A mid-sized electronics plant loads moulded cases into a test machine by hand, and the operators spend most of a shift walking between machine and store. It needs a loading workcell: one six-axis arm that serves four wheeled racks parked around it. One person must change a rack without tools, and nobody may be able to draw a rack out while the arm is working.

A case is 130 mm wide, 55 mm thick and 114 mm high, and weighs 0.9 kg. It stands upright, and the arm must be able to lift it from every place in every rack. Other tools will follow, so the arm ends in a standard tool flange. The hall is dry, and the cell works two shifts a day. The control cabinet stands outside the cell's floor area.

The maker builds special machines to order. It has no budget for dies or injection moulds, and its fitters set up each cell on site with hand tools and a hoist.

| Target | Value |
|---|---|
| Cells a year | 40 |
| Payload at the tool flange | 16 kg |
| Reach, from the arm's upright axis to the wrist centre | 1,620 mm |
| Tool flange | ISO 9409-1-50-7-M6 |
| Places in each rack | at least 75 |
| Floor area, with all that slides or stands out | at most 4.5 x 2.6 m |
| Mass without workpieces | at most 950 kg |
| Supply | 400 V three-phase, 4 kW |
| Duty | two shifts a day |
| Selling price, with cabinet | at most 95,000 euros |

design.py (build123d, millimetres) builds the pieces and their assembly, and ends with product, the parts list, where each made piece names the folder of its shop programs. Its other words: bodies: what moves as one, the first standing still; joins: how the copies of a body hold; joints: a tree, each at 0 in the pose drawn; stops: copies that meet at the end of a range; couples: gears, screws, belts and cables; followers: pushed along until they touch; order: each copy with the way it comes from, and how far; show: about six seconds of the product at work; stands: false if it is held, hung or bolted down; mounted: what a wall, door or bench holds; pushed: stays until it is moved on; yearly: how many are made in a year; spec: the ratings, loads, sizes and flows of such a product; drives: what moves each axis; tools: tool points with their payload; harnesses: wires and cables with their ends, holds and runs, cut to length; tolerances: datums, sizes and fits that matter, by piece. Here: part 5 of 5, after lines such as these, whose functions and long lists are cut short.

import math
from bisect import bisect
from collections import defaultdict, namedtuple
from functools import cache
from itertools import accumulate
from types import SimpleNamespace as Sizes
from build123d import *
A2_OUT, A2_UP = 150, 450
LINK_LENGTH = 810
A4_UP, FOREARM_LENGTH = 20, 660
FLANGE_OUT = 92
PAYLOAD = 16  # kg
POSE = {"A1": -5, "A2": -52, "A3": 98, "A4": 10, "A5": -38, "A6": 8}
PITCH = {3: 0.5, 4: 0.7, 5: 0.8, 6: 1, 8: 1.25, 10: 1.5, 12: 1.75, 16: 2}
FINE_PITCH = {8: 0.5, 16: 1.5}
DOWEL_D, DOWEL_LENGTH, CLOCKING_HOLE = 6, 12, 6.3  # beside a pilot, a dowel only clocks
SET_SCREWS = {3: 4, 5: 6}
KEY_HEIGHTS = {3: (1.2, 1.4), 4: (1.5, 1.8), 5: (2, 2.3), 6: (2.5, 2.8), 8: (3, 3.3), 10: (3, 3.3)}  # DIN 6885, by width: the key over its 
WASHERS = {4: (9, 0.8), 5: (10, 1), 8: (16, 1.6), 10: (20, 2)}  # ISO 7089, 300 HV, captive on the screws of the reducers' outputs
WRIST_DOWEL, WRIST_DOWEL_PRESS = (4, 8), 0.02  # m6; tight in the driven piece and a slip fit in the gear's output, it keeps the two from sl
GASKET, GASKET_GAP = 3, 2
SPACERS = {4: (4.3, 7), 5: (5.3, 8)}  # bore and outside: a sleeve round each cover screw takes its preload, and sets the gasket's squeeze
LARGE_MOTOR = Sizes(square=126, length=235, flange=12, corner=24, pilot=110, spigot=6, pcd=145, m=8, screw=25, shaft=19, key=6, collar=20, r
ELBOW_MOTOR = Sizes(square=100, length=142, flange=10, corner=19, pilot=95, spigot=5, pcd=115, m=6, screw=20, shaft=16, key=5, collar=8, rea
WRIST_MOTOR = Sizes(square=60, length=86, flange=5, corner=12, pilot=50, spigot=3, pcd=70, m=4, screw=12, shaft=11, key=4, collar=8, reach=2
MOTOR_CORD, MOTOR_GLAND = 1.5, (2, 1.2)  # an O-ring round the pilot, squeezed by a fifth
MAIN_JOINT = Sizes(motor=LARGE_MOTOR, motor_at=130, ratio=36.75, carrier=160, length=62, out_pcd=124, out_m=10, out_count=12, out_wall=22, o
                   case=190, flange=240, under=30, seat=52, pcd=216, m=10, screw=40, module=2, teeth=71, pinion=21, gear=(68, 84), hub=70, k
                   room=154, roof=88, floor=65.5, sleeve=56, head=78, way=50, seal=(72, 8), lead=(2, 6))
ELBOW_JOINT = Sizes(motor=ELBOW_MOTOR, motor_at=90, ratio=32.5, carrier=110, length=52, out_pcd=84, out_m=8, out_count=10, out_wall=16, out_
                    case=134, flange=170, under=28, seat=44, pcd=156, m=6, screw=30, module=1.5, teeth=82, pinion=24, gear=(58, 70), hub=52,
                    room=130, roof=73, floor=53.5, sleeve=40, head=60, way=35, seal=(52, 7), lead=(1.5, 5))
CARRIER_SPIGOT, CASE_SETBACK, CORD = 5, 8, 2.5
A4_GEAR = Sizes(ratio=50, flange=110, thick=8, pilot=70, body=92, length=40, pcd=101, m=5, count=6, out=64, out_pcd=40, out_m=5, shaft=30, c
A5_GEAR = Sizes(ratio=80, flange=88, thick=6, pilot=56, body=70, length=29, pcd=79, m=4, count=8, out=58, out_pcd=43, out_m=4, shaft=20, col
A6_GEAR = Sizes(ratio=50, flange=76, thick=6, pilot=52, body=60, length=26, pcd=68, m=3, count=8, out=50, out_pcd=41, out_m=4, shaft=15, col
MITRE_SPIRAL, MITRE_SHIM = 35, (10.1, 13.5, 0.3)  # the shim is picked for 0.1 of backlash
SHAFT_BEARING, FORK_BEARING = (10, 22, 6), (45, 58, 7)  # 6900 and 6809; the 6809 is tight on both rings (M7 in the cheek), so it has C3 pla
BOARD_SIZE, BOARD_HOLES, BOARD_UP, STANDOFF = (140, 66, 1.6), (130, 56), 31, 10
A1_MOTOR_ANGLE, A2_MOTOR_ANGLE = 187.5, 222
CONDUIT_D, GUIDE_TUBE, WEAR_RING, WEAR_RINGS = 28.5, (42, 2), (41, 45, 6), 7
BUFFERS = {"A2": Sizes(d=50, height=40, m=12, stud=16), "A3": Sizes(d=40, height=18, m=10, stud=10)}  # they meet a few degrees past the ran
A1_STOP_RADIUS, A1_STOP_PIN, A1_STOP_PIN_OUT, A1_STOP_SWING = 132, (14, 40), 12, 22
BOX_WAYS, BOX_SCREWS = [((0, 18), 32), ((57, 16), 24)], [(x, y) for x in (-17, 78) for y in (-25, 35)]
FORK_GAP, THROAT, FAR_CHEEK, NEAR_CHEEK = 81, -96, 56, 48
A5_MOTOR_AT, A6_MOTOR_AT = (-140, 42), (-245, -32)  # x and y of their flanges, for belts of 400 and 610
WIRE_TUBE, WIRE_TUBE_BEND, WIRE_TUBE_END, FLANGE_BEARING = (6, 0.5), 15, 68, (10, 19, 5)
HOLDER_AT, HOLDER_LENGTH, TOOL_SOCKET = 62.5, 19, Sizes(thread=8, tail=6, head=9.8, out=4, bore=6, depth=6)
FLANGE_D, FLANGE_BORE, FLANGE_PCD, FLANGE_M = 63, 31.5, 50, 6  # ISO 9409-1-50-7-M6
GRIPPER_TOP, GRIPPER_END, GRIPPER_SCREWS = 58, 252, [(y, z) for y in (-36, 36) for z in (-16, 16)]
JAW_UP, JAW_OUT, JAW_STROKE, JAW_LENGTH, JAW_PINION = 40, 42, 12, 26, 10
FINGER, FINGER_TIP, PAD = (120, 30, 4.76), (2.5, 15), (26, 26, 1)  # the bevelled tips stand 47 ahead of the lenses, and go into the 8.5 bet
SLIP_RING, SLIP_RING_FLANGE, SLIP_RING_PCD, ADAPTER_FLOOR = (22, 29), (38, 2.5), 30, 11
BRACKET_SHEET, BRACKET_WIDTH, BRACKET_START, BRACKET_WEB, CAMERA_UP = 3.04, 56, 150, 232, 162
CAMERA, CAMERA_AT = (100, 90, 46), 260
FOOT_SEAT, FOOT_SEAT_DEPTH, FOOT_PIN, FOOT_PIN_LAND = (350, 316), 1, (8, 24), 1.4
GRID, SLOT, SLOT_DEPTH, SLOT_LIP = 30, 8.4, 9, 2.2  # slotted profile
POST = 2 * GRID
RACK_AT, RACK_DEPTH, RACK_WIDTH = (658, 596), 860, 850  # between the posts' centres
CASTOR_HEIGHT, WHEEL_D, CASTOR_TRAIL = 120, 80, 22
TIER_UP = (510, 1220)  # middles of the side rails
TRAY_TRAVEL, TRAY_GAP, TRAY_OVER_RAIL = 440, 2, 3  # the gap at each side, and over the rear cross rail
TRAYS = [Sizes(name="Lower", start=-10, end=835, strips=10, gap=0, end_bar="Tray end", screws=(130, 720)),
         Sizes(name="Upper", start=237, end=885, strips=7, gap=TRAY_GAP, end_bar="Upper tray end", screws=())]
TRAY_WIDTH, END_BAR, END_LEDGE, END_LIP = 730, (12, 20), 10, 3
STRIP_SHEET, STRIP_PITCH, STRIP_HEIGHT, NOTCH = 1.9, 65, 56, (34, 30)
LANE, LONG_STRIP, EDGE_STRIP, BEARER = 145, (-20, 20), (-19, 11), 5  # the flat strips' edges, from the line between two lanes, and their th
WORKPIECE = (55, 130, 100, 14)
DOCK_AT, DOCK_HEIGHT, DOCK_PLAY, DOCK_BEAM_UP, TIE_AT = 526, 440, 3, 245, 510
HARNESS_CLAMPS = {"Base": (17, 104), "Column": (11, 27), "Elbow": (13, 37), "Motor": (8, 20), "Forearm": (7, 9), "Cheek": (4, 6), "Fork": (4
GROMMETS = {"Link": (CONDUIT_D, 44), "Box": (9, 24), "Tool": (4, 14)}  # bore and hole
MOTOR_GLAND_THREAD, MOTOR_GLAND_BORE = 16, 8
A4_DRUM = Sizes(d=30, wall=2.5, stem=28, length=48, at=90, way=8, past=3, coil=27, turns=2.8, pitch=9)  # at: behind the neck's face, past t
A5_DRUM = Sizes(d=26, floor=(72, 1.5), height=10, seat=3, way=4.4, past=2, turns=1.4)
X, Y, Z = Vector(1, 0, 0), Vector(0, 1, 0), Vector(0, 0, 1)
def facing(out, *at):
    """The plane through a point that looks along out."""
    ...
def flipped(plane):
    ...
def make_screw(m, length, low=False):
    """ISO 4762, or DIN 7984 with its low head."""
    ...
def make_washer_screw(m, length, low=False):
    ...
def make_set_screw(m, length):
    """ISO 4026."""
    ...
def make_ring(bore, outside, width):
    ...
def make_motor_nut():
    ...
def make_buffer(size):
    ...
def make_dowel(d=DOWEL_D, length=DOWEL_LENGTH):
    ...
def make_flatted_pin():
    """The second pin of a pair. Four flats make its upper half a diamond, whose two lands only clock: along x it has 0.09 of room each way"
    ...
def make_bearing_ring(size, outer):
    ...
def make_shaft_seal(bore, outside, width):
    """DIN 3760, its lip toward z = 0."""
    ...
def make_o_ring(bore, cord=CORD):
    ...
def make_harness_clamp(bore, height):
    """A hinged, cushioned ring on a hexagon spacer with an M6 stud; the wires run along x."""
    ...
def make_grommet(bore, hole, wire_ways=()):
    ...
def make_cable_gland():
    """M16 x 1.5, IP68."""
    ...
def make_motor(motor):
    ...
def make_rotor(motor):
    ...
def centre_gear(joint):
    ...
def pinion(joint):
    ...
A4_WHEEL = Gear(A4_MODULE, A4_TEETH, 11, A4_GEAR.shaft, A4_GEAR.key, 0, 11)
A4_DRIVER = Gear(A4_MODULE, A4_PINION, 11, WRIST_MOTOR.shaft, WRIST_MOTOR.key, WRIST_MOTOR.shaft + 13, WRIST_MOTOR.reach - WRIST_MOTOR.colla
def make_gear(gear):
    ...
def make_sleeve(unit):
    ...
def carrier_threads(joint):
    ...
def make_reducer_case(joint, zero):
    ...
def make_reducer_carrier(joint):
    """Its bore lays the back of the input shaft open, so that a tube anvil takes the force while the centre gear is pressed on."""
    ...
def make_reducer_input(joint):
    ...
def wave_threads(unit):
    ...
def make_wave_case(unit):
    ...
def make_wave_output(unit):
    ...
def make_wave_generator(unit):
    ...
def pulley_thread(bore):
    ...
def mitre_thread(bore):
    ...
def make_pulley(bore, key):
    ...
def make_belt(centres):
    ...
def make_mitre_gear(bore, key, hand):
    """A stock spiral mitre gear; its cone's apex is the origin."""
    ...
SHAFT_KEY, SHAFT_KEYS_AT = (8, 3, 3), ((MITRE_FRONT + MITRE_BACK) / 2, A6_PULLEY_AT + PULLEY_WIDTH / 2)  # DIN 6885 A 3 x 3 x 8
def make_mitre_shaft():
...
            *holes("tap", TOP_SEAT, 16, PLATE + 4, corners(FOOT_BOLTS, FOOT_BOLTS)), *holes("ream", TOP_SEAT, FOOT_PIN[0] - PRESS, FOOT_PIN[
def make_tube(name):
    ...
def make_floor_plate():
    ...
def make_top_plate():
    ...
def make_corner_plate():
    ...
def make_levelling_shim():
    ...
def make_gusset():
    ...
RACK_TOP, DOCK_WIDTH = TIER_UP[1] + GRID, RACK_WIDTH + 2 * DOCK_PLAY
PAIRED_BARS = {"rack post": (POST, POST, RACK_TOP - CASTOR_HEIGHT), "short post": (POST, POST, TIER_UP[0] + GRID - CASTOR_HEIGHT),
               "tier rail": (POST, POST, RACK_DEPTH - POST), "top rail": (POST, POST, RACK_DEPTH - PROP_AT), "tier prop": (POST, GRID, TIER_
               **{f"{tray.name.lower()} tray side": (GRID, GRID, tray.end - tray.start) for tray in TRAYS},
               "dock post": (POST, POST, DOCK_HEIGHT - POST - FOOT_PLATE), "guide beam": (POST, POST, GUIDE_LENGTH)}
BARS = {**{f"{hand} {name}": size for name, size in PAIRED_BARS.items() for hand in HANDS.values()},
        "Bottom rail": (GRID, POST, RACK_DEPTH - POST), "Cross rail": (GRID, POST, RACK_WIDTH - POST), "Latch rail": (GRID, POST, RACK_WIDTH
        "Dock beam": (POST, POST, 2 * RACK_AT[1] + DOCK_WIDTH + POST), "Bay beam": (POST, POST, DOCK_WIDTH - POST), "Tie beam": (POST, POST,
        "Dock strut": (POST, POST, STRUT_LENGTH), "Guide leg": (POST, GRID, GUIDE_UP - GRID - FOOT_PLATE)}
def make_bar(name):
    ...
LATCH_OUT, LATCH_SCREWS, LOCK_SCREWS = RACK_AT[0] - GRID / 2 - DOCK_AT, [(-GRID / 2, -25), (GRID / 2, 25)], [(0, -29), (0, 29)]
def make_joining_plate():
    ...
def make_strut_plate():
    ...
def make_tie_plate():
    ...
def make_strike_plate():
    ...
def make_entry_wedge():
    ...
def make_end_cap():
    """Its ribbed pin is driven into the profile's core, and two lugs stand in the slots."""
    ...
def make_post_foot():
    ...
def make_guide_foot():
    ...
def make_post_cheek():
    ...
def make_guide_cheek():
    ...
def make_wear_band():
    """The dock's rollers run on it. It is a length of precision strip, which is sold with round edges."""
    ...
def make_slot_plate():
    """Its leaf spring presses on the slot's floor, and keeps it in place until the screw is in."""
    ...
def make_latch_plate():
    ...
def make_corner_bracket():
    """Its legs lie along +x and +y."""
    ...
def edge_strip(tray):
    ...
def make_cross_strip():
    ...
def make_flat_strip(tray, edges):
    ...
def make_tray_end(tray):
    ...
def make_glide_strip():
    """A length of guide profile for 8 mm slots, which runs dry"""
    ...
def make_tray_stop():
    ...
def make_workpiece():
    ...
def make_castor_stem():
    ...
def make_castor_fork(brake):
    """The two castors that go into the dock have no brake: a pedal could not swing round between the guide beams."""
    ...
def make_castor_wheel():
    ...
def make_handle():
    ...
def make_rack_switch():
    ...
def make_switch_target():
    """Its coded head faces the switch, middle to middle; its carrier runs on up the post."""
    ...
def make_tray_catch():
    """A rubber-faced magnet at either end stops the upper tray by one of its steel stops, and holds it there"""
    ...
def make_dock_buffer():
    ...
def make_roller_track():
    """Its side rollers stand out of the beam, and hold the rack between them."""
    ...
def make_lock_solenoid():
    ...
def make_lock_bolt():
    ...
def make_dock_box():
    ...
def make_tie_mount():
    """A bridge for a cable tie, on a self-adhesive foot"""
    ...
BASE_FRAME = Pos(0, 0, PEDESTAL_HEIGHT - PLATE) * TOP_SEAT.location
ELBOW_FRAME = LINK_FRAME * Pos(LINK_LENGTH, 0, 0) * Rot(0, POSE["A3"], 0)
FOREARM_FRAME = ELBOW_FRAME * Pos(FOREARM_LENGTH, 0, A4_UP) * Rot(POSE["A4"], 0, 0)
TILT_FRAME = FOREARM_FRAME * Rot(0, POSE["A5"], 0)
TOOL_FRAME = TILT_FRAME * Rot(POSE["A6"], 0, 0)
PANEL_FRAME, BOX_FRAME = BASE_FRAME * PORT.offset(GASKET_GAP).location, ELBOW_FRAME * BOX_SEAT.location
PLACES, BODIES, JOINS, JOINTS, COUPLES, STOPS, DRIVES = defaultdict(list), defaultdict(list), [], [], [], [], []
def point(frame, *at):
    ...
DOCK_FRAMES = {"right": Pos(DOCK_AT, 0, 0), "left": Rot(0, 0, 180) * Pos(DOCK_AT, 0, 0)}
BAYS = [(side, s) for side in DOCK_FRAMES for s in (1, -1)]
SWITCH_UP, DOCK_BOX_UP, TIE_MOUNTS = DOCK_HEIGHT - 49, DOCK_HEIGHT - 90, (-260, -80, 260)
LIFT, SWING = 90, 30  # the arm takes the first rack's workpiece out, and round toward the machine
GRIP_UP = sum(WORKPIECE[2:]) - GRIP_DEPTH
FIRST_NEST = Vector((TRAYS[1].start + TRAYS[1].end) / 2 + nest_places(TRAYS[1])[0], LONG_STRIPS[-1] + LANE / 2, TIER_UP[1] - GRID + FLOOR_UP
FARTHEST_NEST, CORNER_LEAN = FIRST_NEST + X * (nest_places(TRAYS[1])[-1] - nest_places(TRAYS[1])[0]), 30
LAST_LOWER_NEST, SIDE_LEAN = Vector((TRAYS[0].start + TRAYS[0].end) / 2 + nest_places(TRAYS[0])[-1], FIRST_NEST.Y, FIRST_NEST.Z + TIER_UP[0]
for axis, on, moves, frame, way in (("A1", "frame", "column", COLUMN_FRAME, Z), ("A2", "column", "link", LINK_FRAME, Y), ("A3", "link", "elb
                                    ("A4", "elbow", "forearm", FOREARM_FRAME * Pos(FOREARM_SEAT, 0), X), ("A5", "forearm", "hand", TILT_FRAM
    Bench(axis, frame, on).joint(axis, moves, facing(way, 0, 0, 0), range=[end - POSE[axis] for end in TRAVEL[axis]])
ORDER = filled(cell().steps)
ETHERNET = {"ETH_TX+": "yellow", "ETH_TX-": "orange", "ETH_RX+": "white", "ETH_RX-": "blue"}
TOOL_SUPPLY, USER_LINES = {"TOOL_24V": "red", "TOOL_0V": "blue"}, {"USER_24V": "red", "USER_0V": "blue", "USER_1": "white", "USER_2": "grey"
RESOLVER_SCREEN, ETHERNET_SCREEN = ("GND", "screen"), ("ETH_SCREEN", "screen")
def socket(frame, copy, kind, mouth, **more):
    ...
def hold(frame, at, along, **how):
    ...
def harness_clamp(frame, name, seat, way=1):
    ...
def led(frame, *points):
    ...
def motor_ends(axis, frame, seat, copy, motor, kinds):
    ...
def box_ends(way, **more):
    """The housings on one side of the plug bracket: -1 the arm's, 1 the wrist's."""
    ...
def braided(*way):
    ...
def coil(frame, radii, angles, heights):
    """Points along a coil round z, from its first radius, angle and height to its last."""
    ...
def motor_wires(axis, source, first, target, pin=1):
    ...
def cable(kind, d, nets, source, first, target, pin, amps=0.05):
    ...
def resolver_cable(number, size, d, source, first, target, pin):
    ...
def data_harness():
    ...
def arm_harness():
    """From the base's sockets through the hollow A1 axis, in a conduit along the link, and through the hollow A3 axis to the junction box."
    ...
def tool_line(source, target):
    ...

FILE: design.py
def wrist_harness():
    """Fine-stranded wires and thin screened cables. They cross A4 and A5 in coils, and lie still in the hollow shafts."""
    kinds, cheek, lane = ("Micro-Fit 2x3", "DF11 2x4"), FAR_CHEEK + 2, -26
    neck, fork = ELBOW_FRAME * NECK_FACE.location, FOREARM_FRAME * A5_DRUM_SEAT.location
    roll, tilt = neck * Rot(0, 0, POSE["A4"] + A4_TIE_ANGLE), fork * Rot(0, 0, POSE["A5"] + A5_TIE_ANGLE)
    ends = {**box_ends(1), **motor_ends("A4", neck, A4_MOTOR, "Wrist motor-1", WRIST_MOTOR, kinds),
            **motor_ends("A5", FOREARM_FRAME, A5_MOTOR, "Wrist motor-2", WRIST_MOTOR, kinds), **motor_ends("A6", FOREARM_FRAME, A6_MOTOR, "Wrist motor-3", WRIST_MOTOR, kinds),
            "flange": socket(TILT_FRAME, "Tool socket-1", "lead", flipped(TOOL_SOCKET_SEAT.offset(-TOOL_SOCKET.tail)), pitch=0.4)}
    holds = {"box": hold(BOX_FRAME, (*BOX_WAYS[1][0], -3), -Z, by="Box grommet-1"),
             "A4 drum": hold(roll, (A4_DRUM.d / 2 + 4, 0, A4_TIE_AT + 2), (-Y).rotate(Axis.X, 12), tie="A4 cable drum-1"), "A5 drum": hold(tilt, (A5_DRUM.d / 2 + 2.2, 0, 5), Y, tie="A5 cable drum-1"),
             **{name.lower(): harness_clamp(FOREARM_FRAME, name, seat) for name, seat in (("Forearm", FOREARM_STUD), ("Cheek", CHEEK_STUD), ("Fork", FORK_STUD))}}
    runs = [braided("box power", 58, "box"), ["box signals", 60, "box"], braided("box tool", 70, "box"),
            braided("box", 134, *led(ELBOW_FRAME, (157, 48, 64), (162, 76, 42), (170, 92, 22)), "A4 power"), ["box", 134, *led(ELBOW_FRAME, (152, 48, 62), (152, 74, 38), (164, 95, 30)), "A4 resolver"],
            braided("box", 556, *coil(neck, (A4_DRUM.coil + 4, A4_DRUM.coil - 3), (0, POSE["A4"] + A4_TIE_ANGLE + 60), (A4_TIE_AT + A4_DRUM.turns * A4_DRUM.pitch, A4_TIE_AT + 1)), "A4 drum"),
            braided("A4 drum", 388, *led(roll, (15, -8, A4_TIE_AT), (7, -10, A4_TIE_AT + 1), (-2, -5, A4_TIE_AT + 6), (-3, 1, A4_TIE_AT + 20), (0, 0, -A4_DRUM.at), (0, 0, 0)), *led(FOREARM_FRAME, (-316, 0, 0), (-280, -3, -37)), "forearm"),
            *[braided("forearm", length, *led(FOREARM_FRAME, *way), end) for end, length, *way in
              (("A5 power", 75, (-192, -18, -4)), ("A5 resolver", 100, (-184, -8, -26), (-198, -14, -8), (-196, -30, -6)), ("A6 power", 95, (-186, 20, -24)), ("A6 resolver", 95, (-184, 22, -4)))],
            braided("forearm", 101, *led(FOREARM_FRAME, (-184, 2, -36), (-200, 32, -24), (-200, cheek + 2, -20)), "cheek"),
            braided("cheek", 122, *led(FOREARM_FRAME, (-152, cheek, lane), (-120, cheek, lane), (-102, cheek, -8)), "fork"),
            braided("fork", 285, *coil(fork, (31, 20), (-90, POSE["A5"] + A5_TIE_ANGLE - 45), (4, 5)), "A5 drum"),
            ["A5 drum", 174, *led(tilt, (8, 8.5, 7), (0, 5, 6), (-2, -1, -4)), *led(TILT_FRAME, (0, 20, 0), (4.4, 4.4, 0), (20, 0, 0)), "flange"]]
    harness = {"name": "Wrist", "after": "A5 cable drum-1", "ends": ends, "holds": holds, "runs": runs, **tool_line("box tool", "flange")}
    for k in range(3):
        harness["wires"] += motor_wires(f"A{k + 4}", "box power", 6 * k + 1, f"A{k + 4} power")
        harness["cables"].append(resolver_cable(k + 4, 0.05, 2.4, "box signals", 7 * k + 1, f"A{k + 4} resolver", 1))
    return harness


def tool_harness():
    x = FLANGE_OUT + ADAPTER_WAY.origin.Z
    return {"name": "Tool", "after": "@gripper", **tool_line("slip ring", "module"),
            "ends": {"slip ring": socket(TOOL_FRAME, "Slip ring-1", "lead", facing(Z, x, 0, SLIP_RING[0] / 2), pitch=0.4),
                     "module": socket(TOOL_FRAME, "Tool module-1", "M8 8", facing(-X, MODULE_SCREWS[0][0] - 9, 0, 81), fitted_in_place=True)},
            "holds": {"adapter": hold(TOOL_FRAME, (x, 0, ADAPTER_WAY.origin.Y - 3), Z, by="Tool grommet-1")},
            "runs": [["slip ring", 23, "adapter"], {"via": ["adapter", 60, "module"], "cover": "sleeve"}]}


def tool_leads():
    middle, top = sum(x for x, _ in MODULE_SCREWS) / 2, GRIPPER_TOP + BRACKET_SHEET
    for unit, start, way, end, length, amps in (("Camera", facing(Y, middle + 18, 27, top + 24), (236, 76, 90), facing(-Z, CAMERA_AT, 36, CAMERA_UP), 125, 0.25),
                                        ("Gripper", facing(Y, middle, 27, top + 24), (middle, 88, 60), facing(Y, middle, 29, 34), 90, 1.25)):
        yield {"name": unit, "ends": {"module": socket(TOOL_FRAME, "Tool module-1", "M8 6", start), "unit": socket(TOOL_FRAME, f"{unit}-1", "M8 6", end)},
               "runs": [["module", length, *led(TOOL_FRAME, way), "unit"]], "cables": [cable("6x0.14 screened cable", 3.6, (TOOL_SUPPLY | ETHERNET).items(), "module", 1, "unit", 1, amps)]}


def bay_harness(number, side, half):
    frame, middle, box = DOCK_FRAMES[side], half * RACK_AT[1], f"Dock box-{(number + 1) // 2}"
    ends = {"lock": socket(frame, f"Lock solenoid-{number}", "M8 4", facing(Z, LATCH_OUT, middle, DOCK_BEAM_UP - GRID + 84))}
    for name, s in (("inner", -half), ("outer", half)):
        ends[name] = socket(frame, f"Rack switch-{2 * number - (s > 0)}", "M8 4", facing(Y * -s, GRID + 20, middle + s * DOCK_WIDTH / 2, SWITCH_UP - 18))
    cables = []
    for k, name in enumerate(list(ends)):
        ends[f"{name} port"] = socket(frame, box, "M8 4", facing(Y * half, -GRID - 40, half * 90, DOCK_BOX_UP + 20 * k), keyed="numbered sleeve")
        nets = zip(("+24V" if k else "UNLOCK", f"{name.upper()}_1", "0V", f"{name.upper()}_2"), ("brown", "white", "blue", "black"))
        cables.append(cable("4x0.25 cable", 4.5, nets, f"{name} port", 1, name, 1, 0.05 if k else 0.65))
    return {"name": f"Bay {number}", "after": "@docks", "ends": ends, "cables": cables,
            "holds": {f"tie {k}": hold(frame, (0, middle + half * y, DOCK_HEIGHT - POST - 11), Y * half, tie=f"Tie mount-{3 * (number - 1) + k}") for k, y in enumerate(TIE_MOUNTS, 1)},
            "runs": [*[[end, 240, "tie 1"] for end in ("lock port", "inner port", "outer port")], ["inner", 155, "tie 1", 184, "tie 2", 344, "tie 3", 155, "outer"], ["tie 2", 180, "lock"]]}


def dock_feeds():
    """They come up from the floor duct that leads to the cabinet."""
    for number, frame in enumerate(DOCK_FRAMES.values(), 1):
        for name, y, plug, kind, d, nets, amps in (("supply", -25, "M12 power", "3x1.5 cable", 7.5, [("+24V", "brown"), ("0V", "blue"), ("PE", "green-yellow")], 2),
                                                   ("bus", 25, "M12 5", "4x0.34 screened cable, twisted pairs", 6.5, [*ETHERNET.items(), ETHERNET_SCREEN], 0.05)):
            yield {"name": f"Dock {number} {name}", "after": "@docks", "runs": [["box", 235, "duct"]], "cables": [cable(kind, d, nets, "box", 1, "duct", 1, amps)],
                   "ends": {"box": socket(frame, f"Dock box-{number}", plug, facing(-Z, -GRID - 60, y, DOCK_BOX_UP - 80)),
                            "duct": {"by": "open", "at": point(frame, -GRID - 90, y, 8), "out": [0, 0, 1]}}}


HARNESSES = [data_harness(), arm_harness(), wrist_harness(), tool_harness(), *tool_leads(), *[bay_harness(number, *place) for number, place in enumerate(BAYS, 1)], *dock_feeds()]


# ---------------------------------------------------------------- Parts list
ORANGE, BLACK, WHITE = "#f58a00 paint", "#262626 paint", "#f1f1ea paint"
IRON, CAST, WROUGHT, SHEET, PROFILE, STEEL, GEAR_STEEL = "ductile iron", "aluminium A356", "aluminium 6061-T6", "aluminium 5052-H32", "aluminium 6063-T6", "mild steel S235", "case-hardening steel 16MnCr5"
TOUGH_STEEL, STAINLESS = "alloy steel 42CrMo4", "stainless steel 304"
# The aluminium castings are heat-treated to T6 before they are machined.
MADE = {"Base": (IRON, "#303030 paint"), "Column": (IRON, ORANGE), **dict.fromkeys(["Link", "Elbow housing", "Forearm", "Tilt housing"], (CAST, ORANGE)),
        "A4 gear case": (WROUGHT, ORANGE), "Box tray": (WROUGHT, ORANGE), **dict.fromkeys(["Hub cover", "Elbow hatch", "Box lid"], (SHEET, ORANGE)),
        **dict.fromkeys(["Port gasket", "Hatch gasket", "Box gasket"], ("foam", "black rubber")), "A1 stop block": ("steel C45", "blackened steel"),
        **dict.fromkeys(["Far cover", "Near cover"], ("PA12", ORANGE)), **dict.fromkeys(["Wrist cap", "A1 stop cover", "A4 cable drum", "A5 cable drum"], ("PA12", "black plastic")), "A1 stop pad": ("TPU", "black rubber"),
        **dict.fromkeys(["Main centre gear", "Main pinion", "Elbow centre gear", "Elbow pinion", "A4 gear", "A4 pinion"], (GEAR_STEEL, "steel")),
        **dict.fromkeys([f"{name} cable sleeve" for name in ("Main", "Elbow", "A4")], ("steel C45", "blackened steel")),
        **dict.fromkeys(["A5 cable sleeve", "Wire tube", "Socket holder", "Wear band", "Levelling shim"], (STAINLESS, "stainless steel")),
        "Mitre shaft": ("steel C45", "steel"), "Trunnion": ("aluminium 7075-T6", "aluminium"), "Tool flange": (TOUGH_STEEL, "blackened steel"),
        "Connector plate": (STEEL, BLACK), "Gland plate": (STEEL, BLACK), "Resolver board": ("FR4", "green plastic"), "Guide tube": (PROFILE, "#8c8c88 paint"),
        "Tool adapter": (WROUGHT, "aluminium"), "Finger": (TOUGH_STEEL, "blackened steel"), "Finger pad": ("rubber NBR", "#d8d000 rubber"),
        "Plug bracket": (SHEET, "aluminium"), "Camera bracket": (STEEL, BLACK), "Camera guard": (SHEET, "#0848d0 paint"),
        **dict.fromkeys(["Floor plate", "Top plate", "Gusset", "Corner plate", "Guide foot", "Guide cheek", *TUBES], (STEEL, WHITE)), **dict.fromkeys(["Post foot", "Post cheek", "Latch plate"], (STEEL, "#555555 paint")),
        **dict.fromkeys([*BARS, *[tray.end_bar for tray in TRAYS]], (PROFILE, "black anodised aluminium")), **dict.fromkeys(["Joining plate", "Strut plate", "Tie plate"], (SHEET, "aluminium")),
        "Strike plate": (TOUGH_STEEL, "blackened steel"), "Entry wedge": (STEEL, WHITE), "Glide strip": ("acetal (POM)", "white plastic"), "Tray stop": (STEEL, BLACK),
        "Cross strip": (SHEET, "#9a9a9a paint"), **{f"{tray.name} {kind} strip": (PROFILE, "#9a9a9a paint") for tray in TRAYS for kind in ("long", "edge")}}


def tapped(cuts):
    return [{"male": False, "d": c.d, "pitch": PITCH[c.d], "from": list(c.plane.origin), "to": list(c.plane.offset(-c.depth).origin)} for c in cuts]


def thread(male, d, pitch, z0, z1):
    return [{"male": male, "d": d, "pitch": pitch, "from": [0, 0, z0], "to": [0, 0, z1]}]


def bought(name, grams, finish, material="steel", threads=None):
    return {"bought": name, "grams": grams, "finish": finish, "material": material, **({"threads": threads} if threads else {})}


def washer_screw(name):
    size, _, low = name.removeprefix("Washer screw M").partition(",")
    m, length = map(int, size.split("x"))
    kind = "low head DIN 7984, class 10.9" if low else "class 12.9"
    return {"bought": f"socket screw M{m}x{length}, {kind}, with captive hardened washer" + " and locking patch" * (length <= 25), "finish": "blackened steel", "material": "steel",
            "threads": thread(True, m, PITCH[m], -WASHERS[m][1], -length)}


def hub_bore(bore, key):
    """The supplier finishes a pilot-bored wheel to order. The thin hollow shafts of A5 and A6 have smaller keys than solid ones of their size."""
    return f"finish-bored {bore} H7, keyway {key} JS9 wide and {KEY_HEIGHTS[key][1]} deep"


def motor_parts(size, rating, brake, case, rotor):
    name = f"AC servo motor 400 V {rating}, with resolver and 24 V holding brake {brake} N m"
    return {f"{size} motor": bought(name, case, "#62625c paint", "aluminium"), f"{size} rotor": bought(name, rotor, "steel")}


def cycloid_parts(size, joint, rating, case, carrier, shaft):
    name = f"hollow cycloidal reducer {rating} N m, ratio {joint.ratio}, with angular-contact main bearings and output seal"
    return {f"{size} reducer case": bought(name, case, ORANGE), f"{size} reducer carrier": bought(name, carrier, "steel", threads=tapped(carrier_threads(joint))),
            f"{size} reducer input": bought(name, shaft, "steel"), f"{size} O-ring": {"bought": f"ORING {joint.case + 3}x{CORD}"},
            f"{size} motor O-ring": {"bought": f"ORING {joint.motor.pilot}x{MOTOR_CORD}"},
            f"{size} shaft seal": bought(f"shaft seal DIN 3760 {joint.sleeve}x{joint.seal[0]}x{joint.seal[1]} FKM", 18, "black rubber", "rubber FKM")}


def wave_parts(axis, unit, size, case, output, generator):
    name = f"strain wave gear size {size}, ratio {unit.ratio}, hollow shaft, sealed, with crossed roller bearing"
    return {f"{axis} reducer case": bought(name, case, ORANGE if axis == "A4" else "blackened steel"),
            f"{axis} reducer output": bought(name, output, "steel", threads=tapped(wave_threads(unit))), f"{axis} wave generator": bought(name, generator, "steel")}


def castor_parts(kind, name, fork):
    return {f"{kind} stem": bought(name, 110, "zinc steel", threads=thread(True, 12, PITCH[12], CASTOR_HEIGHT, CASTOR_HEIGHT + 22)),
            f"{kind} fork": bought(name, fork, "#eeeeee paint"), f"{kind} wheel": bought(name, 130, "white plastic", "PA6")}


GRIPPER_NAME, LOCK_NAME = "servo gripper 300 N, rack and pinion, motor 24 V 30 W with encoder and brake", "solenoid lock bolt 24 V 15 W, spring-locked, with position switch"
SLIP_RING_NAME = "capsule slip ring 22 mm, 100 Mbit Ethernet and 2 x 2 A, with leads on the case and an 8-pin plug on the rotor"
BOUGHT = {**motor_parts("Main", "2.8 kW 9.5 N m", 14, 10500, 3500), **motor_parts("Elbow", "1.2 kW 4.4 N m", 6, 4200, 1300), **motor_parts("Wrist", "0.4 kW 0.9 N m", 1.3, 900, 300),
          **cycloid_parts("Main", MAIN_JOINT, 1000, 7500, 9000, 1100), **cycloid_parts("Elbow", ELBOW_JOINT, 420, 3000, 3600, 500),
          **wave_parts("A4", A4_GEAR, 25, 750, 550, 200), **wave_parts("A5", A5_GEAR, 20, 380, 380, 130), **wave_parts("A6", A6_GEAR, 17, 260, 240, 110),
          "A4 shaft seal": bought("shaft seal DIN 3760 22x32x7 FKM", 6, "black rubber", "rubber FKM"),
          **{f"{name} pulley": bought(f"toothed pulley HTD 5M, 24 teeth, {hub_bore(bore, key)}", 28, "aluminium", "aluminium", tapped(pulley_thread(bore)))
             for name, bore, key in (("Motor", WRIST_MOTOR.shaft, WRIST_MOTOR.key), ("A5", A5_GEAR.shaft, A5_GEAR.key), ("A6", SHAFT_BEARING[0], SHAFT_KEY[1]))},
          "A5 belt": bought("toothed belt HTD 400-5M-9", 14, "black rubber", "rubber CR"), "A6 belt": bought("toothed belt HTD 610-5M-9", 21, "black rubber", "rubber CR"),
          **{f"{name} mitre gear": bought(f"hardened spiral mitre gear, {hand} hand, module 1.5, 24 teeth, {hub_bore(bore, key)}", 42, "steel", threads=tapped(mitre_thread(bore)))
             for name, bore, key, hand in (("Driving", SHAFT_BEARING[0], SHAFT_KEY[1], "left"), ("Driven", A6_GEAR.shaft, A6_GEAR.key, "right"))},
          "Mitre shim": bought("shim ring 10x13.5x0.3", 0.15, "steel"), "Trunnion set screw": {"bought": "ISO4026 M5x6"},
          **{f"Flange bearing {name} ring": bought("ball bearing 6800-2RS 10x19x5", 2.6, "steel") for name in ("outer", "inner")},
          "Tool socket": bought("keyed push-on panel socket, 8 contacts 2 A, M8x0.5, with potted leads", 4, "nickel", "brass", thread(True, TOOL_SOCKET.thread, FINE_PITCH[TOOL_SOCKET.thread], 0, -TOOL_SOCKET.tail)),
          "Slip ring": bought(SLIP_RING_NAME, 18, "black plastic", "PA6"), "Slip ring rotor": bought(SLIP_RING_NAME, 8, "black plastic", "PA6"),
          **{name: washer_screw(name) for name in PLACES if name.startswith("Washer screw")}, "Wrist dowel": {"bought": "ISO2338 {}x{}".format(*WRIST_DOWEL)},
          "Locating pin": {"bought": "ISO2338 {}x{}".format(*FOOT_PIN)}, "Flatted locating pin": bought("diamond locating pin {}x{}, four flats, lands {} wide".format(*FOOT_PIN, FOOT_PIN_LAND), 8, "steel"),
          "A1 stop pin": bought("hardened dowel DIN 6325 {}x{}".format(*A1_STOP_PIN), 48, "steel"),
          "Hole plug": bought("sealing plug 7 NBR", 0.5, "black rubber", "rubber NBR"), "A1 cable seal": bought("split membrane grommet 60, two ways", 12, "black rubber", "rubber NBR"),
          **{f"Spacer M{m}": bought(f"spacer sleeve {bore}x{outside}x{GASKET_GAP}", 0.4, "zinc steel") for m, (bore, outside) in SPACERS.items()},
          "Earth bolt": {"bought": "ISO4762 M8x12"}, "Earth bolt washer": bought("serrated lock washer DIN 6798 A8.4", 0.8, "zinc steel"),
          **{f"Shaft bearing {name} ring": {"bought": "BEARING 6900"} for name in ("outer", "inner")},
          **{f"Fork bearing {name} ring": bought("ball bearing 6809-2RS C3 45x58x7", 20, "steel") for name in ("outer", "inner")},
          "Shaft key": bought("parallel key DIN 6885 A 3x3x8", 0.5, "steel"), "Dowel": {"bought": f"ISO2338 {DOWEL_D}x{DOWEL_LENGTH}"}, "Grease plug": {"bought": "ISO4026 M10x10"},
          "Standoff": {"bought": f"STANDOFF M3x{STANDOFF}"}, "Insert": {"bought": "INSERT M3x4"}, "Throat plug": bought("sealing cap 50x7 NBR", 12, "black rubber", "rubber NBR"),
          "Motor socket": bought("heavy-duty bulkhead socket size 16 B, 40 contacts and earth, 500 V 16 A", 260, "#3a3a3a paint", "aluminium"),
          "Round socket": bought("M23 panel socket, 12 pins", 45, "nickel", "brass", thread(True, ROUND_SOCKET_D, 1.5, 0, -12)),
          "User socket": bought("M23 panel socket with guard flange, 12 pins", 80, "black plastic", "brass", thread(True, ROUND_SOCKET_D, 1.5, 0, -12)),
          "Socket nut": bought("lock nut M20x1.5", 7, "nickel", "brass", thread(False, ROUND_SOCKET_D, 1.5, 0, 4)),
          "Conduit gland": bought("conduit gland size 23, M32x1.5", 25, "black plastic", "PA6", thread(True, GLAND_THREAD, 1.5, 0, -9)),
          "Gland nut": bought("lock nut M32x1.5", 12, "nickel", "brass", thread(False, GLAND_THREAD, 1.5, 0, 4)),
          "Conduit clamp": bought("hinged conduit clamp size 23", 90, "aluminium", "aluminium"),
          "Cable gland": bought("cable gland M16x1.5, IP68, with sealing ring", 8, "black plastic", "PA6", thread(True, MOTOR_GLAND_THREAD, FINE_PITCH[MOTOR_GLAND_THREAD], 0, -8)),
          "Gripper": bought(GRIPPER_NAME, 1350, "#4a4a48 paint", "aluminium", tapped(GRIPPER_THREADS)), "Gripper jaw": bought(GRIPPER_NAME, 120, "blackened steel"), "Gripper pinion": bought(GRIPPER_NAME, 20, "steel"),
          "Tool module": bought("Ethernet I/O module 24 V 2 W, IP67", 170, "#202020 plastic", "PA6"),
          "Camera": bought("stereo camera 24 V 6 W, Ethernet", 480, "#e6e6d4 paint", "aluminium", tapped(CAMERA_THREADS)),
          "Corner bracket": bought("die-cast corner bracket 60x60 for slot 8", 70, "aluminium", "aluminium"), "Handle": bought("tubular handle 300 mm", 240, "#ecece4 paint", "aluminium"),
          **castor_parts("Castor", "swivel castor 80 mm, M12 stem", 220), **castor_parts("Braked castor", "swivel castor 80 mm with brake, M12 stem", 270),
          "End cap": bought("end cap 60x60 for slot 8 profile", 12, "black plastic", "PA6"), "Slot plate": bought("fastener plate with spring clip, for slot 8 and M8", 6.5, "zinc steel"),
          "Rack switch": bought("coded safety switch 24 V 1 W, M8 socket", 110, "#f0ee30 plastic", "PA6"), "Switch target": bought("coded target for the safety switch", 80, "white plastic", "PA6"),
          "Dock buffer": bought("stop with rubber tip, 28x72, M6 stud", 110, "black plastic", threads=thread(True, 6, PITCH[6], 0, -19)),
          "Tray catch": bought("double-ended magnetic catch for slot 8 profile, rubber-faced, 20 N", 70, "black plastic", "PA6"),
          "Roller track": bought("side guide roller track 600 mm, with slotted holes", 510, "#202020 plastic", "PA6"),
          "Lock solenoid": bought(LOCK_NAME, 620, "zinc steel"), "Lock bolt": bought(LOCK_NAME, 160, "steel"),
          "Dock box": bought("safe fieldbus I/O box 24 V 5 W, 2 A outputs, IP65", 1300, "#b4dcae paint", "aluminium"), "Tie mount": bought("self-adhesive cable tie mount 20x20", 1.2, "black plastic", "PA6"),
          **{f"{name} harness clamp": bought(f"hinged cable clamp {bore} mm on a spacer with M6 stud", round(8 + 0.7 * height), "zinc steel", threads=thread(True, 6, PITCH[6], 0, -7)) for name, (bore, height) in HARNESS_CLAMPS.items()},
          **{f"{name} grommet": {"bought": f"split cable grommet {bore}x{hole}", "finish": "black rubber", "material": "rubber NBR"} for name, (bore, hole) in GROMMETS.items()},
          "Workpiece": {**bought("workpiece, a moulded case", 900, "#e8e8e2 plastic", "ABS"), "prop": True}, "Earth screw": {"bought": "ISO4762 M4x6"},
          "Earth lock washer": {"bought": "serrated lock washer DIN 6798 A4.3", "finish": "zinc steel", "material": "steel"}, "Set screw": {"bought": "ISO4026 M3x4"},
          "Pinion set screw": {"bought": "ISO4026 M5x6"}, "Motor nut": {"bought": "ISO4032 M4"},
          "Wear ring": {"bought": "rubber wear ring 41x45x6", "finish": "black rubber", "material": "rubber NBR"},
          **{f"{axis} buffer": bought(f"stop {size.d}x{size.height}, polyurethane on a steel {back}, M{size.m} stud", grams, "black plastic", threads=thread(True, size.m, PITCH[size.m], 0, -size.stud))
             for (axis, size), back, grams in zip(BUFFERS.items(), ("plate", "core"), (150, 90))},
          **{name: {"bought": "ISO4762 " + name.split()[1].strip(",")} for name in PLACES if name.startswith("Screw ")}}
PIECES = {**{name: {"folder": name.lower().replace(" ", "_"), "material": material, "finish": finish} for name, (material, finish) in MADE.items()}, **BOUGHT}
SEATS = {"Base": BASE_CUTS, "Column": COLUMN_CUTS, "Link": LINK_CUTS, "Elbow housing": ELBOW_CUTS, "A4 gear case": GEAR_CASE_CUTS, "Forearm": FOREARM_CUTS, "Tilt housing": TILT_CUTS, "Top plate": TOP_CUTS}
CENTRES = {name: {"position": 0.05} for name in ("Column", "Elbow housing", "A4 gear case", "Forearm", "Tilt housing")}  # these seats set the gears' mesh, or lie in line
TOLERANCES = {name: {"general": "ISO 2768-mK", "features": [{"at": list(cut.plane.offset(-2).origin), "d": cut.d, "size": "H7" if cut.d <= 100 and name != "Link" else "H8", **CENTRES.get(name, {})}
                                                            for cut in cuts if cut.kind in ("seat", "bore")]} for name, cuts in SEATS.items()}
# The holes of the arm's two locating pins: each pair is reamed in one set-up.
for name, cuts in (("Base", BASE_CUTS), ("Top plate", TOP_CUTS)):
    TOLERANCES[name]["features"] += [{"at": list(cut.plane.offset(-2).origin), "d": cut.d, "size": "H7", "position": 0.05} for cut in cuts if cut.kind == "ream"]


def reach(seconds, angles, lifted=0, swung=0):
    """One move of the arm, to the angles that its controller shows."""
    return {"move": {**{axis: round(angle - POSE[axis], 2) for axis, angle in zip(POSE, angles)}, "workpiece.slide": lifted, "workpiece.turn": swung}, "seconds": seconds}

def over_nest(height, swung=0, nest=FIRST_NEST, lean=0, half=1):
    """The axes' angles with the tool pointing down, or leaning toward +y, so far over its grip on a workpiece in the first rack, or with half = -1 in the second. The camera lies toward +y in the first, and toward -y in the second."""
    ahead, top = (way.rotate(Axis.X, lean) for way in (-Z, Y * half))
    x, y, z = nest + (RACK_AT[0], half * RACK_AT[1], GRIP_UP + height) - ahead * (GRIPPER_END + FINGER[0]) - top * JAW_UP
    out, up, forearm = math.hypot(x, y) - A2_OUT, z - BASE_FRAME.position.Z - A2_UP, math.hypot(FOREARM_LENGTH, A4_UP)
    bend = math.acos((out ** 2 + up ** 2 - LINK_LENGTH ** 2 - forearm ** 2) / (2 * LINK_LENGTH * forearm))
    a1 = -math.degrees(math.atan2(x, y))
    a2 = -math.degrees(math.atan2(up, out) + math.atan2(forearm * math.sin(bend), LINK_LENGTH + forearm * math.cos(bend)))
    a3 = math.degrees(bend + math.atan2(A4_UP, FOREARM_LENGTH))
    ahead, top = (way.rotate(Axis.Z, -90 - a1).rotate(Axis.Y, -a2 - a3) for way in (ahead, top))
    a4, a5 = math.degrees(math.atan2(ahead.Y, -ahead.Z)), math.degrees(math.acos(ahead.X))
    top = top.rotate(Axis.X, -a4).rotate(Axis.Y, -a5)
    return a1 + swung, a2, a3, a4, a5, math.degrees(math.atan2(-top.Y, top.Z))


def at_tray_end(pushed, height=0):
    """The open fingers straddle the middle of the second rack's upper tray end: the nearer pad pushes it, and the farther one draws it back."""
    return over_nest(height - GRIP_UP, nest=Vector(TRAYS[1].start + pushed + JAW_OUT - FINGER[2] - PAD[2] - 0.5, 0, TIER_UP[1] - (GRID + END_BAR[1]) / 2), half=-1)


def push(pushed):
    """A stretch of the straight move that takes that tray back."""
    step = reach(0.1, at_tray_end(pushed))
    return {**step, "move": {**step["move"], "rack 2 upper tray": pushed}, "steady": True}


def in_lower_tier(height, back=0):
    """Along the second rack's inner lane, so far short of its last nest."""
    return over_nest(height, nest=LAST_LOWER_NEST - X * back, lean=SIDE_LEAN, half=-1)


JAW_READY, JAW_SHUT = round(JAW_OUT - (STRIP_PITCH + FINGER[2] + PAD[2]) / 2, 2), round(JAW_OUT - FINGER[2] - PAD[2] - WORKPIECE[0] / 2, 2)  # ready: the fingers are midway between two nests
LOWER_WAY = [(850, 300), (350, 300), (LIFT, STRIP_PITCH), (LIFT, 0)]  # height, and how far short of the nest
SHOW = [reach(0.5, (10, -88, 105, -70, 40, 60)), reach(0.8, at_tray_end(0, 2 * LIFT)), reach(0.2, at_tray_end(0, LIFT / 2)), reach(0.1, at_tray_end(0)),
        *[push(TRAY_TRAVEL * k / 8) for k in range(1, 9)], reach(0.1, at_tray_end(TRAY_TRAVEL, LIFT / 2)),
        *[reach(0.25, in_lower_tier(*at)) for at in (*LOWER_WAY, (0, 0), *LOWER_WAY[::-1])],
        reach(0.6, over_nest(LIFT, nest=FARTHEST_NEST, lean=CORNER_LEAN)),
        reach(0.5, over_nest(2 * LIFT)), {"move": {"left jaw": JAW_READY}, "seconds": 0.2}, reach(0.2, over_nest(LIFT)),
        reach(0.15, over_nest(LIFT / 2)), reach(0.15, over_nest(0)), {"move": {"left jaw": JAW_SHUT}, "seconds": 0.2},
        reach(0.2, over_nest(LIFT / 2), LIFT / 2), reach(0.2, over_nest(LIFT), LIFT), reach(0.7, over_nest(LIFT, SWING), LIFT, SWING)]


def copies(name, piece):
    return [place * piece for place in PLACES[name]]


if __name__ == "__main__":
    assembly = Compound(children=[
        *copies("Floor plate", make_floor_plate()),  # Floor plate
        *copies("Leg", make_tube("Leg")),  # Leg
        *copies("Short brace", make_tube("Short brace")),  # Short brace
        *copies("Gusset", make_gusset()),  # Gusset
        *copies("Long brace", make_tube("Long brace")),  # Long brace
        *copies("Corner plate", make_corner_plate()),  # Corner plate
        *copies("Levelling shim", make_levelling_shim()),  # Levelling shim
        *copies("Top plate", make_top_plate()),  # Top plate
        *copies("Locating pin", make_dowel(*FOOT_PIN)),  # Locating pin
        *copies("Flatted locating pin", make_flatted_pin()),  # Flatted locating pin
        *copies("Column", make_column()),  # Column
        *copies("Column harness clamp", make_harness_clamp(*HARNESS_CLAMPS["Column"])),  # Column harness clamp
        *copies("A1 stop pin", make_dowel(*A1_STOP_PIN)),  # A1 stop pin
        *copies("A1 cable seal", make_cable_seal()),  # A1 cable seal
        *copies("Main shaft seal", make_shaft_seal(MAIN_JOINT.sleeve, *MAIN_JOINT.seal)),  # Main shaft seal
        *copies("Main reducer case", make_reducer_case(MAIN_JOINT, A2_MOTOR_ANGLE)),  # Main reducer case
        *copies("Main reducer carrier", make_reducer_carrier(MAIN_JOINT)),  # Main reducer carrier
        *copies("Main reducer input", make_reducer_input(MAIN_JOINT)),  # Main reducer input
        *copies("Main centre gear", make_gear(centre_gear(MAIN_JOINT))),  # Main centre gear
        *copies("Main cable sleeve", make_sleeve(MAIN_JOINT)),  # Main cable sleeve
        *copies("Main O-ring", make_o_ring(MAIN_JOINT.case + 3)),  # Main O-ring
        *copies("Dowel", make_dowel()),  # Dowel
        *copies("Screw M10x40", make_screw(10, 40)),  # Screw M10x40
        *copies("Main motor", make_motor(LARGE_MOTOR)),  # Main motor
        *copies("Main rotor", make_rotor(LARGE_MOTOR)),  # Main rotor
        *copies("Main pinion", make_gear(pinion(MAIN_JOINT))),  # Main pinion
        *copies("Pinion set screw", make_set_screw(5, SET_SCREWS[5])),  # Pinion set screw
        *copies("Main motor O-ring", make_o_ring(LARGE_MOTOR.pilot, MOTOR_CORD)),  # Main motor O-ring
        *copies("Screw M8x25, thread lock", make_screw(8, 25)),  # Screw M8x25, thread lock
        *copies("Grease plug", make_set_screw(10, 10)),  # Grease plug
        *copies("A2 buffer", make_buffer(BUFFERS["A2"])),  # A2 buffer
        *copies("Gland plate", make_gland_plate()),  # Gland plate
        *copies("Conduit gland", make_conduit_gland()),  # Conduit gland
        *copies("Gland nut", make_lock_nut(GLAND_THREAD, 36)),  # Gland nut
        *copies("Screw M5x12, thread lock", make_screw(5, 12)),  # Screw M5x12, thread lock
        *copies("Base", make_base()),  # Base
        *copies("Hole plug", make_hole_plug()),  # Hole plug
        *copies("A1 stop pad", make_stop_pad()),  # A1 stop pad
        *copies("A1 stop block", make_stop_block()),  # A1 stop block
        *copies("A1 stop cover", make_stop_cover()),  # A1 stop cover
        *copies("Screw M5x16, thread lock", make_screw(5, 16)),  # Screw M5x16, thread lock
        *copies("Washer screw M10x40", make_washer_screw(10, 40)),  # Washer screw M10x40
        *copies("Washer screw M8x30", make_washer_screw(8, 30)),  # Washer screw M8x30
        *copies("Washer screw M5x20", make_washer_screw(5, 20)),  # Washer screw M5x20
        *copies("Washer screw M4x12, low head", make_washer_screw(4, 12, low=True)),  # Washer screw M4x12, low head
        *copies("Base harness clamp", make_harness_clamp(*HARNESS_CLAMPS["Base"])),  # Base harness clamp
        *copies("Link", make_link()),  # Link
        *copies("A3 buffer", make_buffer(BUFFERS["A3"])),  # A3 buffer
        *copies("Elbow housing", make_elbow_housing()),  # Elbow housing
        *copies("Elbow shaft seal", make_shaft_seal(ELBOW_JOINT.sleeve, *ELBOW_JOINT.seal)),  # Elbow shaft seal
        *copies("Elbow reducer case", make_reducer_case(ELBOW_JOINT, 90)),  # Elbow reducer case
        *copies("Elbow reducer carrier", make_reducer_carrier(ELBOW_JOINT)),  # Elbow reducer carrier
        *copies("Elbow reducer input", make_reducer_input(ELBOW_JOINT)),  # Elbow reducer input
        *copies("Elbow centre gear", make_gear(centre_gear(ELBOW_JOINT))),  # Elbow centre gear
        *copies("Elbow cable sleeve", make_sleeve(ELBOW_JOINT)),  # Elbow cable sleeve
        *copies("Elbow O-ring", make_o_ring(ELBOW_JOINT.case + 3)),  # Elbow O-ring
        *copies("Screw M6x30", make_screw(6, 30)),  # Screw M6x30
        *copies("Elbow motor", make_motor(ELBOW_MOTOR)),  # Elbow motor
        *copies("Elbow rotor", make_rotor(ELBOW_MOTOR)),  # Elbow rotor
        *copies("Elbow pinion", make_gear(pinion(ELBOW_JOINT))),  # Elbow pinion
        *copies("Elbow motor O-ring", make_o_ring(ELBOW_MOTOR.pilot, MOTOR_CORD)),  # Elbow motor O-ring
        *copies("Screw M6x20, thread lock", make_screw(6, 20)),  # Screw M6x20, thread lock
        *copies("Elbow harness clamp", make_harness_clamp(*HARNESS_CLAMPS["Elbow"])),  # Elbow harness clamp
        *copies("Motor harness clamp", make_harness_clamp(*HARNESS_CLAMPS["Motor"])),  # Motor harness clamp
        *copies("Cable gland", make_cable_gland()),  # Cable gland
        *copies("A4 gear case", make_gear_case()),  # A4 gear case
        *copies("A4 shaft seal", make_shaft_seal(*A4_SEAL)),  # A4 shaft seal
        *copies("A4 reducer case", make_wave_case(A4_GEAR)),  # A4 reducer case
        *copies("A4 reducer output", make_wave_output(A4_GEAR)),  # A4 reducer output
        *copies("A4 wave generator", make_wave_generator(A4_GEAR)),  # A4 wave generator
        *copies("Wrist dowel", make_dowel(*WRIST_DOWEL)),  # Wrist dowel
        *copies("A4 cable sleeve", make_sleeve(A4_GEAR)),  # A4 cable sleeve
        *copies("A4 gear", make_gear(A4_WHEEL)),  # A4 gear
        *copies("Screw M5x20, thread lock", make_screw(5, 20)),  # Screw M5x20, thread lock
        *copies("Wrist motor", make_motor(WRIST_MOTOR)),  # Wrist motor
        *copies("Wrist rotor", make_rotor(WRIST_MOTOR)),  # Wrist rotor
        *copies("A4 pinion", make_gear(A4_DRIVER)),  # A4 pinion
        *copies("A4 cable drum", make_a4_drum()),  # A4 cable drum
        *copies("Screw M4x12, thread lock", make_screw(4, 12)),  # Screw M4x12, thread lock
        *copies("Screw M8x30", make_screw(8, 30)),  # Screw M8x30
        *copies("Box tray", make_box_tray()),  # Box tray
        *copies("Screw M5x14, thread lock", make_screw(5, 14)),  # Screw M5x14, thread lock
        *copies("Earth lock washer", make_ring(*EARTH_WASHER)),  # Earth lock washer
        *copies("Earth screw", make_screw(4, 6)),  # Earth screw
        *copies("Plug bracket", make_plug_bracket()),  # Plug bracket
        *copies("Screw M4x6, thread lock", make_screw(4, 6)),  # Screw M4x6, thread lock
        *copies("Box grommet", make_grommet(*GROMMETS["Box"])),  # Box grommet
        *copies("User socket", make_round_socket(54)),  # User socket
        *copies("Socket nut", make_lock_nut(ROUND_SOCKET_D, 24)),  # Socket nut
        *copies("Link grommet", make_grommet(*GROMMETS["Link"], [LINK_EARTH_WAY])),  # Link grommet
        *copies("Guide tube", make_guide_tube()),  # Guide tube
        *copies("Wear ring", make_ring(*WEAR_RING)),  # Wear ring
        *copies("Conduit clamp", make_conduit_clamp()),  # Conduit clamp
        *copies("Screw M6x16, thread lock", make_screw(6, 16)),  # Screw M6x16, thread lock
        *copies("Forearm", make_forearm()),  # Forearm
        *copies("Throat plug", make_throat_plug()),  # Throat plug
        *copies("Forearm harness clamp", make_harness_clamp(*HARNESS_CLAMPS["Forearm"])),  # Forearm harness clamp
        *copies("Cheek harness clamp", make_harness_clamp(*HARNESS_CLAMPS["Cheek"])),  # Cheek harness clamp
        *copies("Fork harness clamp", make_harness_clamp(*HARNESS_CLAMPS["Fork"])),  # Fork harness clamp
        *copies("Tie mount", make_tie_mount()),  # Tie mount
        *copies("Tilt housing", make_tilt_housing()),  # Tilt housing
        *copies("A5 reducer case", make_wave_case(A5_GEAR)),  # A5 reducer case
        *copies("A5 reducer output", make_wave_output(A5_GEAR)),  # A5 reducer output
        *copies("A5 wave generator", make_wave_generator(A5_GEAR)),  # A5 wave generator
        *copies("A5 cable sleeve", make_sleeve(A5_GEAR)),  # A5 cable sleeve
        *copies("Screw M4x14, thread lock", make_screw(4, 14)),  # Screw M4x14, thread lock
        *copies("A5 pulley", make_pulley(A5_GEAR.shaft, A5_GEAR.key)),  # A5 pulley
        *copies("Set screw", make_set_screw(3, SET_SCREWS[3])),  # Set screw
        *copies("A6 reducer case", make_wave_case(A6_GEAR)),  # A6 reducer case
        *copies("A6 reducer output", make_wave_output(A6_GEAR)),  # A6 reducer output
        *copies("A6 wave generator", make_wave_generator(A6_GEAR)),  # A6 wave generator
        *copies("Wire tube", make_wire_tube()),  # Wire tube
        *copies("Socket holder", make_socket_holder()),  # Socket holder
        *copies("Tool socket", make_tool_socket()),  # Tool socket
        *copies("Driven mitre gear", make_mitre_gear(A6_GEAR.shaft, A6_GEAR.key, 1)),  # Driven mitre gear
        *copies("Screw M3x12, thread lock", make_screw(3, 12)),  # Screw M3x12, thread lock
        *copies("Trunnion", make_trunnion()),  # Trunnion
        *copies("Shaft bearing outer ring", make_bearing_ring(SHAFT_BEARING, outer=True)),  # Shaft bearing outer ring
        *copies("Shaft bearing inner ring", make_bearing_ring(SHAFT_BEARING, outer=False)),  # Shaft bearing inner ring
        *copies("Mitre shaft", make_mitre_shaft()),  # Mitre shaft
        *copies("Shaft key", make_shaft_key()),  # Shaft key
        *copies("Driving mitre gear", make_mitre_gear(SHAFT_BEARING[0], SHAFT_KEY[1], -1)),  # Driving mitre gear
        *copies("Mitre shim", make_ring(*MITRE_SHIM)),  # Mitre shim
        *copies("Trunnion set screw", make_set_screw(5, SET_SCREWS[5])),  # Trunnion set screw
        *copies("Fork bearing outer ring", make_bearing_ring(FORK_BEARING, outer=True)),  # Fork bearing outer ring
        *copies("Fork bearing inner ring", make_bearing_ring(FORK_BEARING, outer=False)),  # Fork bearing inner ring
        *copies("A6 pulley", make_pulley(SHAFT_BEARING[0], SHAFT_KEY[1])),  # A6 pulley
        *copies("Motor nut", make_motor_nut()),  # Motor nut
        *copies("Screw M4x16, thread lock", make_screw(4, 16)),  # Screw M4x16, thread lock
        *copies("Motor pulley", make_pulley(WRIST_MOTOR.shaft, WRIST_MOTOR.key)),  # Motor pulley
        *copies("A5 belt", make_belt(-A5_MOTOR_AT[0])),  # A5 belt
        *copies("A6 belt", make_belt(-A6_MOTOR_AT[0])),  # A6 belt
        *copies("A5 cable drum", make_a5_drum()),  # A5 cable drum
        *copies("Tool flange", make_tool_flange()),  # Tool flange
        *copies("Flange bearing outer ring", make_bearing_ring(FLANGE_BEARING, outer=True)),  # Flange bearing outer ring
        *copies("Flange bearing inner ring", make_bearing_ring(FLANGE_BEARING, outer=False)),  # Flange bearing inner ring
        *copies("Tool adapter", make_tool_adapter()),  # Tool adapter
        *copies("Tool grommet", make_grommet(*GROMMETS["Tool"])),  # Tool grommet
        *copies("Slip ring", make_slip_ring()),  # Slip ring
        *copies("Slip ring rotor", make_slip_ring_rotor()),  # Slip ring rotor
        *copies("Gripper", make_gripper()),  # Gripper
        *copies("Gripper pinion", make_gripper_pinion()),  # Gripper pinion
        *copies("Gripper jaw", make_gripper_jaw()),  # Gripper jaw
        *copies("Finger", make_finger()),  # Finger
        *copies("Finger pad", make_finger_pad()),  # Finger pad
        *copies("Camera bracket", make_camera_bracket()),  # Camera bracket
        *copies("Camera", make_camera()),  # Camera
        *copies("Tool module", make_tool_module()),  # Tool module
        *copies("Camera guard", make_camera_guard()),  # Camera guard
        *copies("Screw M4x10, thread lock", make_screw(4, 10)),  # Screw M4x10, thread lock
        *copies("Connector plate", make_connector_plate()),  # Connector plate
        *copies("Standoff", make_standoff()),  # Standoff
        *copies("Resolver board", make_resolver_board()),  # Resolver board
        *copies("Screw M3x8, thread lock", make_screw(3, 8)),  # Screw M3x8, thread lock
        *copies("Motor socket", make_motor_socket()),  # Motor socket
        *copies("Round socket", make_round_socket(28)),  # Round socket
        *copies("Port gasket", make_port_gasket()),  # Port gasket
        *copies("Spacer M5", make_ring(*SPACERS[5], GASKET_GAP)),  # Spacer M5
        *copies("Earth bolt washer", make_ring(*EARTH_BOLT_WASHER)),  # Earth bolt washer
        *copies("Earth bolt", make_screw(8, 12)),  # Earth bolt
        *copies("Hub cover", make_hub_cover()),  # Hub cover
        *copies("Hatch gasket", make_hatch_gasket()),  # Hatch gasket
        *copies("Box gasket", make_box_gasket()),  # Box gasket
        *copies("Spacer M4", make_ring(*SPACERS[4], GASKET_GAP)),  # Spacer M4
        *copies("Elbow hatch", make_elbow_hatch()),  # Elbow hatch
        *copies("Box lid", make_box_lid()),  # Box lid
        *copies("Far cover", make_far_cover()),  # Far cover
        *copies("Near cover", make_near_cover()),  # Near cover
        *copies("Insert", make_insert()),  # Insert
        *copies("Wrist cap", make_wrist_cap()),  # Wrist cap
        *copies("Screw M16x40", make_screw(16, 40)),  # Screw M16x40
        *copies("Dock beam", make_bar("Dock beam")),  # Dock beam
        *copies("End cap", make_end_cap()),  # End cap
        *copies("Bay beam", make_bar("Bay beam")),  # Bay beam
        *copies("Left dock post", make_bar("Left dock post")),  # Left dock post
        *copies("Slot plate", make_slot_plate()),  # Slot plate
        *copies("Post foot", make_post_foot()),  # Post foot
        *copies("Post cheek", make_post_cheek()),  # Post cheek
        *copies("Corner bracket", make_corner_bracket()),  # Corner bracket
        *copies("Screw M6x14, thread lock", make_screw(6, 14)),  # Screw M6x14, thread lock
        *copies("Screw M6x25, thread lock", make_screw(6, 25)),  # Screw M6x25, thread lock
        *copies("Dock buffer", make_dock_buffer()),  # Dock buffer
        *copies("Left guide beam", make_bar("Left guide beam")),  # Left guide beam
        *copies("Guide leg", make_bar("Guide leg")),  # Guide leg
        *copies("Guide foot", make_guide_foot()),  # Guide foot
        *copies("Guide cheek", make_guide_cheek()),  # Guide cheek
        *copies("Roller track", make_roller_track()),  # Roller track
        *copies("Entry wedge", make_entry_wedge()),  # Entry wedge

        *copies("Right dock post", make_bar("Right dock post")),  # Right dock post
        *copies("Right guide beam", make_bar("Right guide beam")),  # Right guide beam
        *copies("Latch plate", make_latch_plate()),  # Latch plate
        *copies("Lock solenoid", make_lock_solenoid()),  # Lock solenoid
        *copies("Lock bolt", make_lock_bolt()),  # Lock bolt
        *copies("Rack switch", make_rack_switch()),  # Rack switch
        *copies("Dock box", make_dock_box()),  # Dock box
        *copies("Tie beam", make_bar("Tie beam")),  # Tie beam
        *copies("Dock strut", make_bar("Dock strut")),  # Dock strut
        *copies("Strut plate", make_strut_plate()),  # Strut plate
        *copies("Tie plate", make_tie_plate()),  # Tie plate
        *copies("Left rack post", make_bar("Left rack post")),  # Left rack post
        *copies("Bottom rail", make_bar("Bottom rail")),  # Bottom rail
        *copies("Wear band", make_wear_band()),  # Wear band
        *copies("Left tier rail", make_bar("Left tier rail")),  # Left tier rail
        *copies("Left top rail", make_bar("Left top rail")),  # Left top rail
        *copies("Left short post", make_bar("Left short post")),  # Left short post
        *copies("Left tier prop", make_bar("Left tier prop")),  # Left tier prop
        *copies("Joining plate", make_joining_plate()),  # Joining plate
        *copies("Glide strip", make_glide_strip()),  # Glide strip
        *copies("Tray catch", make_tray_catch()),  # Tray catch
        *copies("Handle", make_handle()),  # Handle
        *copies("Switch target", make_switch_target()),  # Switch target
        *copies("Castor stem", make_castor_stem()),  # Castor stem
        *copies("Castor fork", make_castor_fork(brake=False)),  # Castor fork
        *copies("Castor wheel", make_castor_wheel()),  # Castor wheel
        *copies("Braked castor stem", make_castor_stem()),  # Braked castor stem
        *copies("Braked castor fork", make_castor_fork(brake=True)),  # Braked castor fork
        *copies("Braked castor wheel", make_castor_wheel()),  # Braked castor wheel
        *copies("Right rack post", make_bar("Right rack post")),  # Right rack post
        *copies("Right tier rail", make_bar("Right tier rail")),  # Right tier rail
        *copies("Right top rail", make_bar("Right top rail")),  # Right top rail
        *copies("Right short post", make_bar("Right short post")),  # Right short post
        *copies("Right tier prop", make_bar("Right tier prop")),  # Right tier prop
        *copies("Latch rail", make_bar("Latch rail")),  # Latch rail
        *copies("Strike plate", make_strike_plate()),  # Strike plate
        *copies("Cross rail", make_bar("Cross rail")),  # Cross rail
        *copies("Left lower tray side", make_bar("Left lower tray side")),  # Left lower tray side
        *copies("Tray end", make_tray_end(TRAYS[0])),  # Tray end
        *copies("Lower edge strip", make_flat_strip(TRAYS[0], edge_strip(TRAYS[0]))),  # Lower edge strip
        *copies("Right lower tray side", make_bar("Right lower tray side")),  # Right lower tray side
        *copies("Screw M4x35", make_screw(4, 35)),  # Screw M4x35
        *copies("Lower long strip", make_flat_strip(TRAYS[0], LONG_STRIP)),  # Lower long strip
        *copies("Cross strip", make_cross_strip()),  # Cross strip
        *copies("Left upper tray side", make_bar("Left upper tray side")),  # Left upper tray side
        *copies("Upper tray end", make_tray_end(TRAYS[1])),  # Upper tray end
        *copies("Upper edge strip", make_flat_strip(TRAYS[1], edge_strip(TRAYS[1]))),  # Upper edge strip
        *copies("Right upper tray side", make_bar("Right upper tray side")),  # Right upper tray side
        *copies("Upper long strip", make_flat_strip(TRAYS[1], LONG_STRIP)),  # Upper long strip
        *copies("Tray stop", make_tray_stop()),  # Tray stop
        *copies("Workpiece", make_workpiece()),  # Workpiece
    ])

product = {
    "name": "Six-axis robot arm loading workcell",
    "yearly": 40,  # cells are built to order
    "pieces": PIECES,
    "bodies": dict(BODIES),
    "joins": JOINS,
    "joints": JOINTS,
    "couples": COUPLES,
    "stops": STOPS,
    "followers": [{"joint": "A1 stop", "between": ["A1 stop block-1", "A1 stop pin-1"], "pushed": True}],
    "drives": DRIVES,
    "tools": [{"on": "Tool flange-1", "at": point(TOOL_FRAME, FLANGE_OUT, 0, 0), "payload_kg": PAYLOAD}],
    "harnesses": HARNESSES,
    "tolerances": TOLERANCES,
    "order": ORDER,
    "show": SHOW,
    "stands": False,  # pedestal and docks are anchored, and the racks stand on their castors
    "mounted": [f"{name}-{k + 1}" for name in ("Floor plate", "Post foot", "Guide foot") for k in range(len(PLACES[name]))],  # the anchors belong to the floor
    "spec": {"grams": 825000,
             "volts": 400, "watts": 4000, "mates": [["Tool flange-1", f"PCD {FLANGE_PCD}"]], "loads": [{"on": "Tool flange-1", "newtons": 10 * PAYLOAD}]},
}
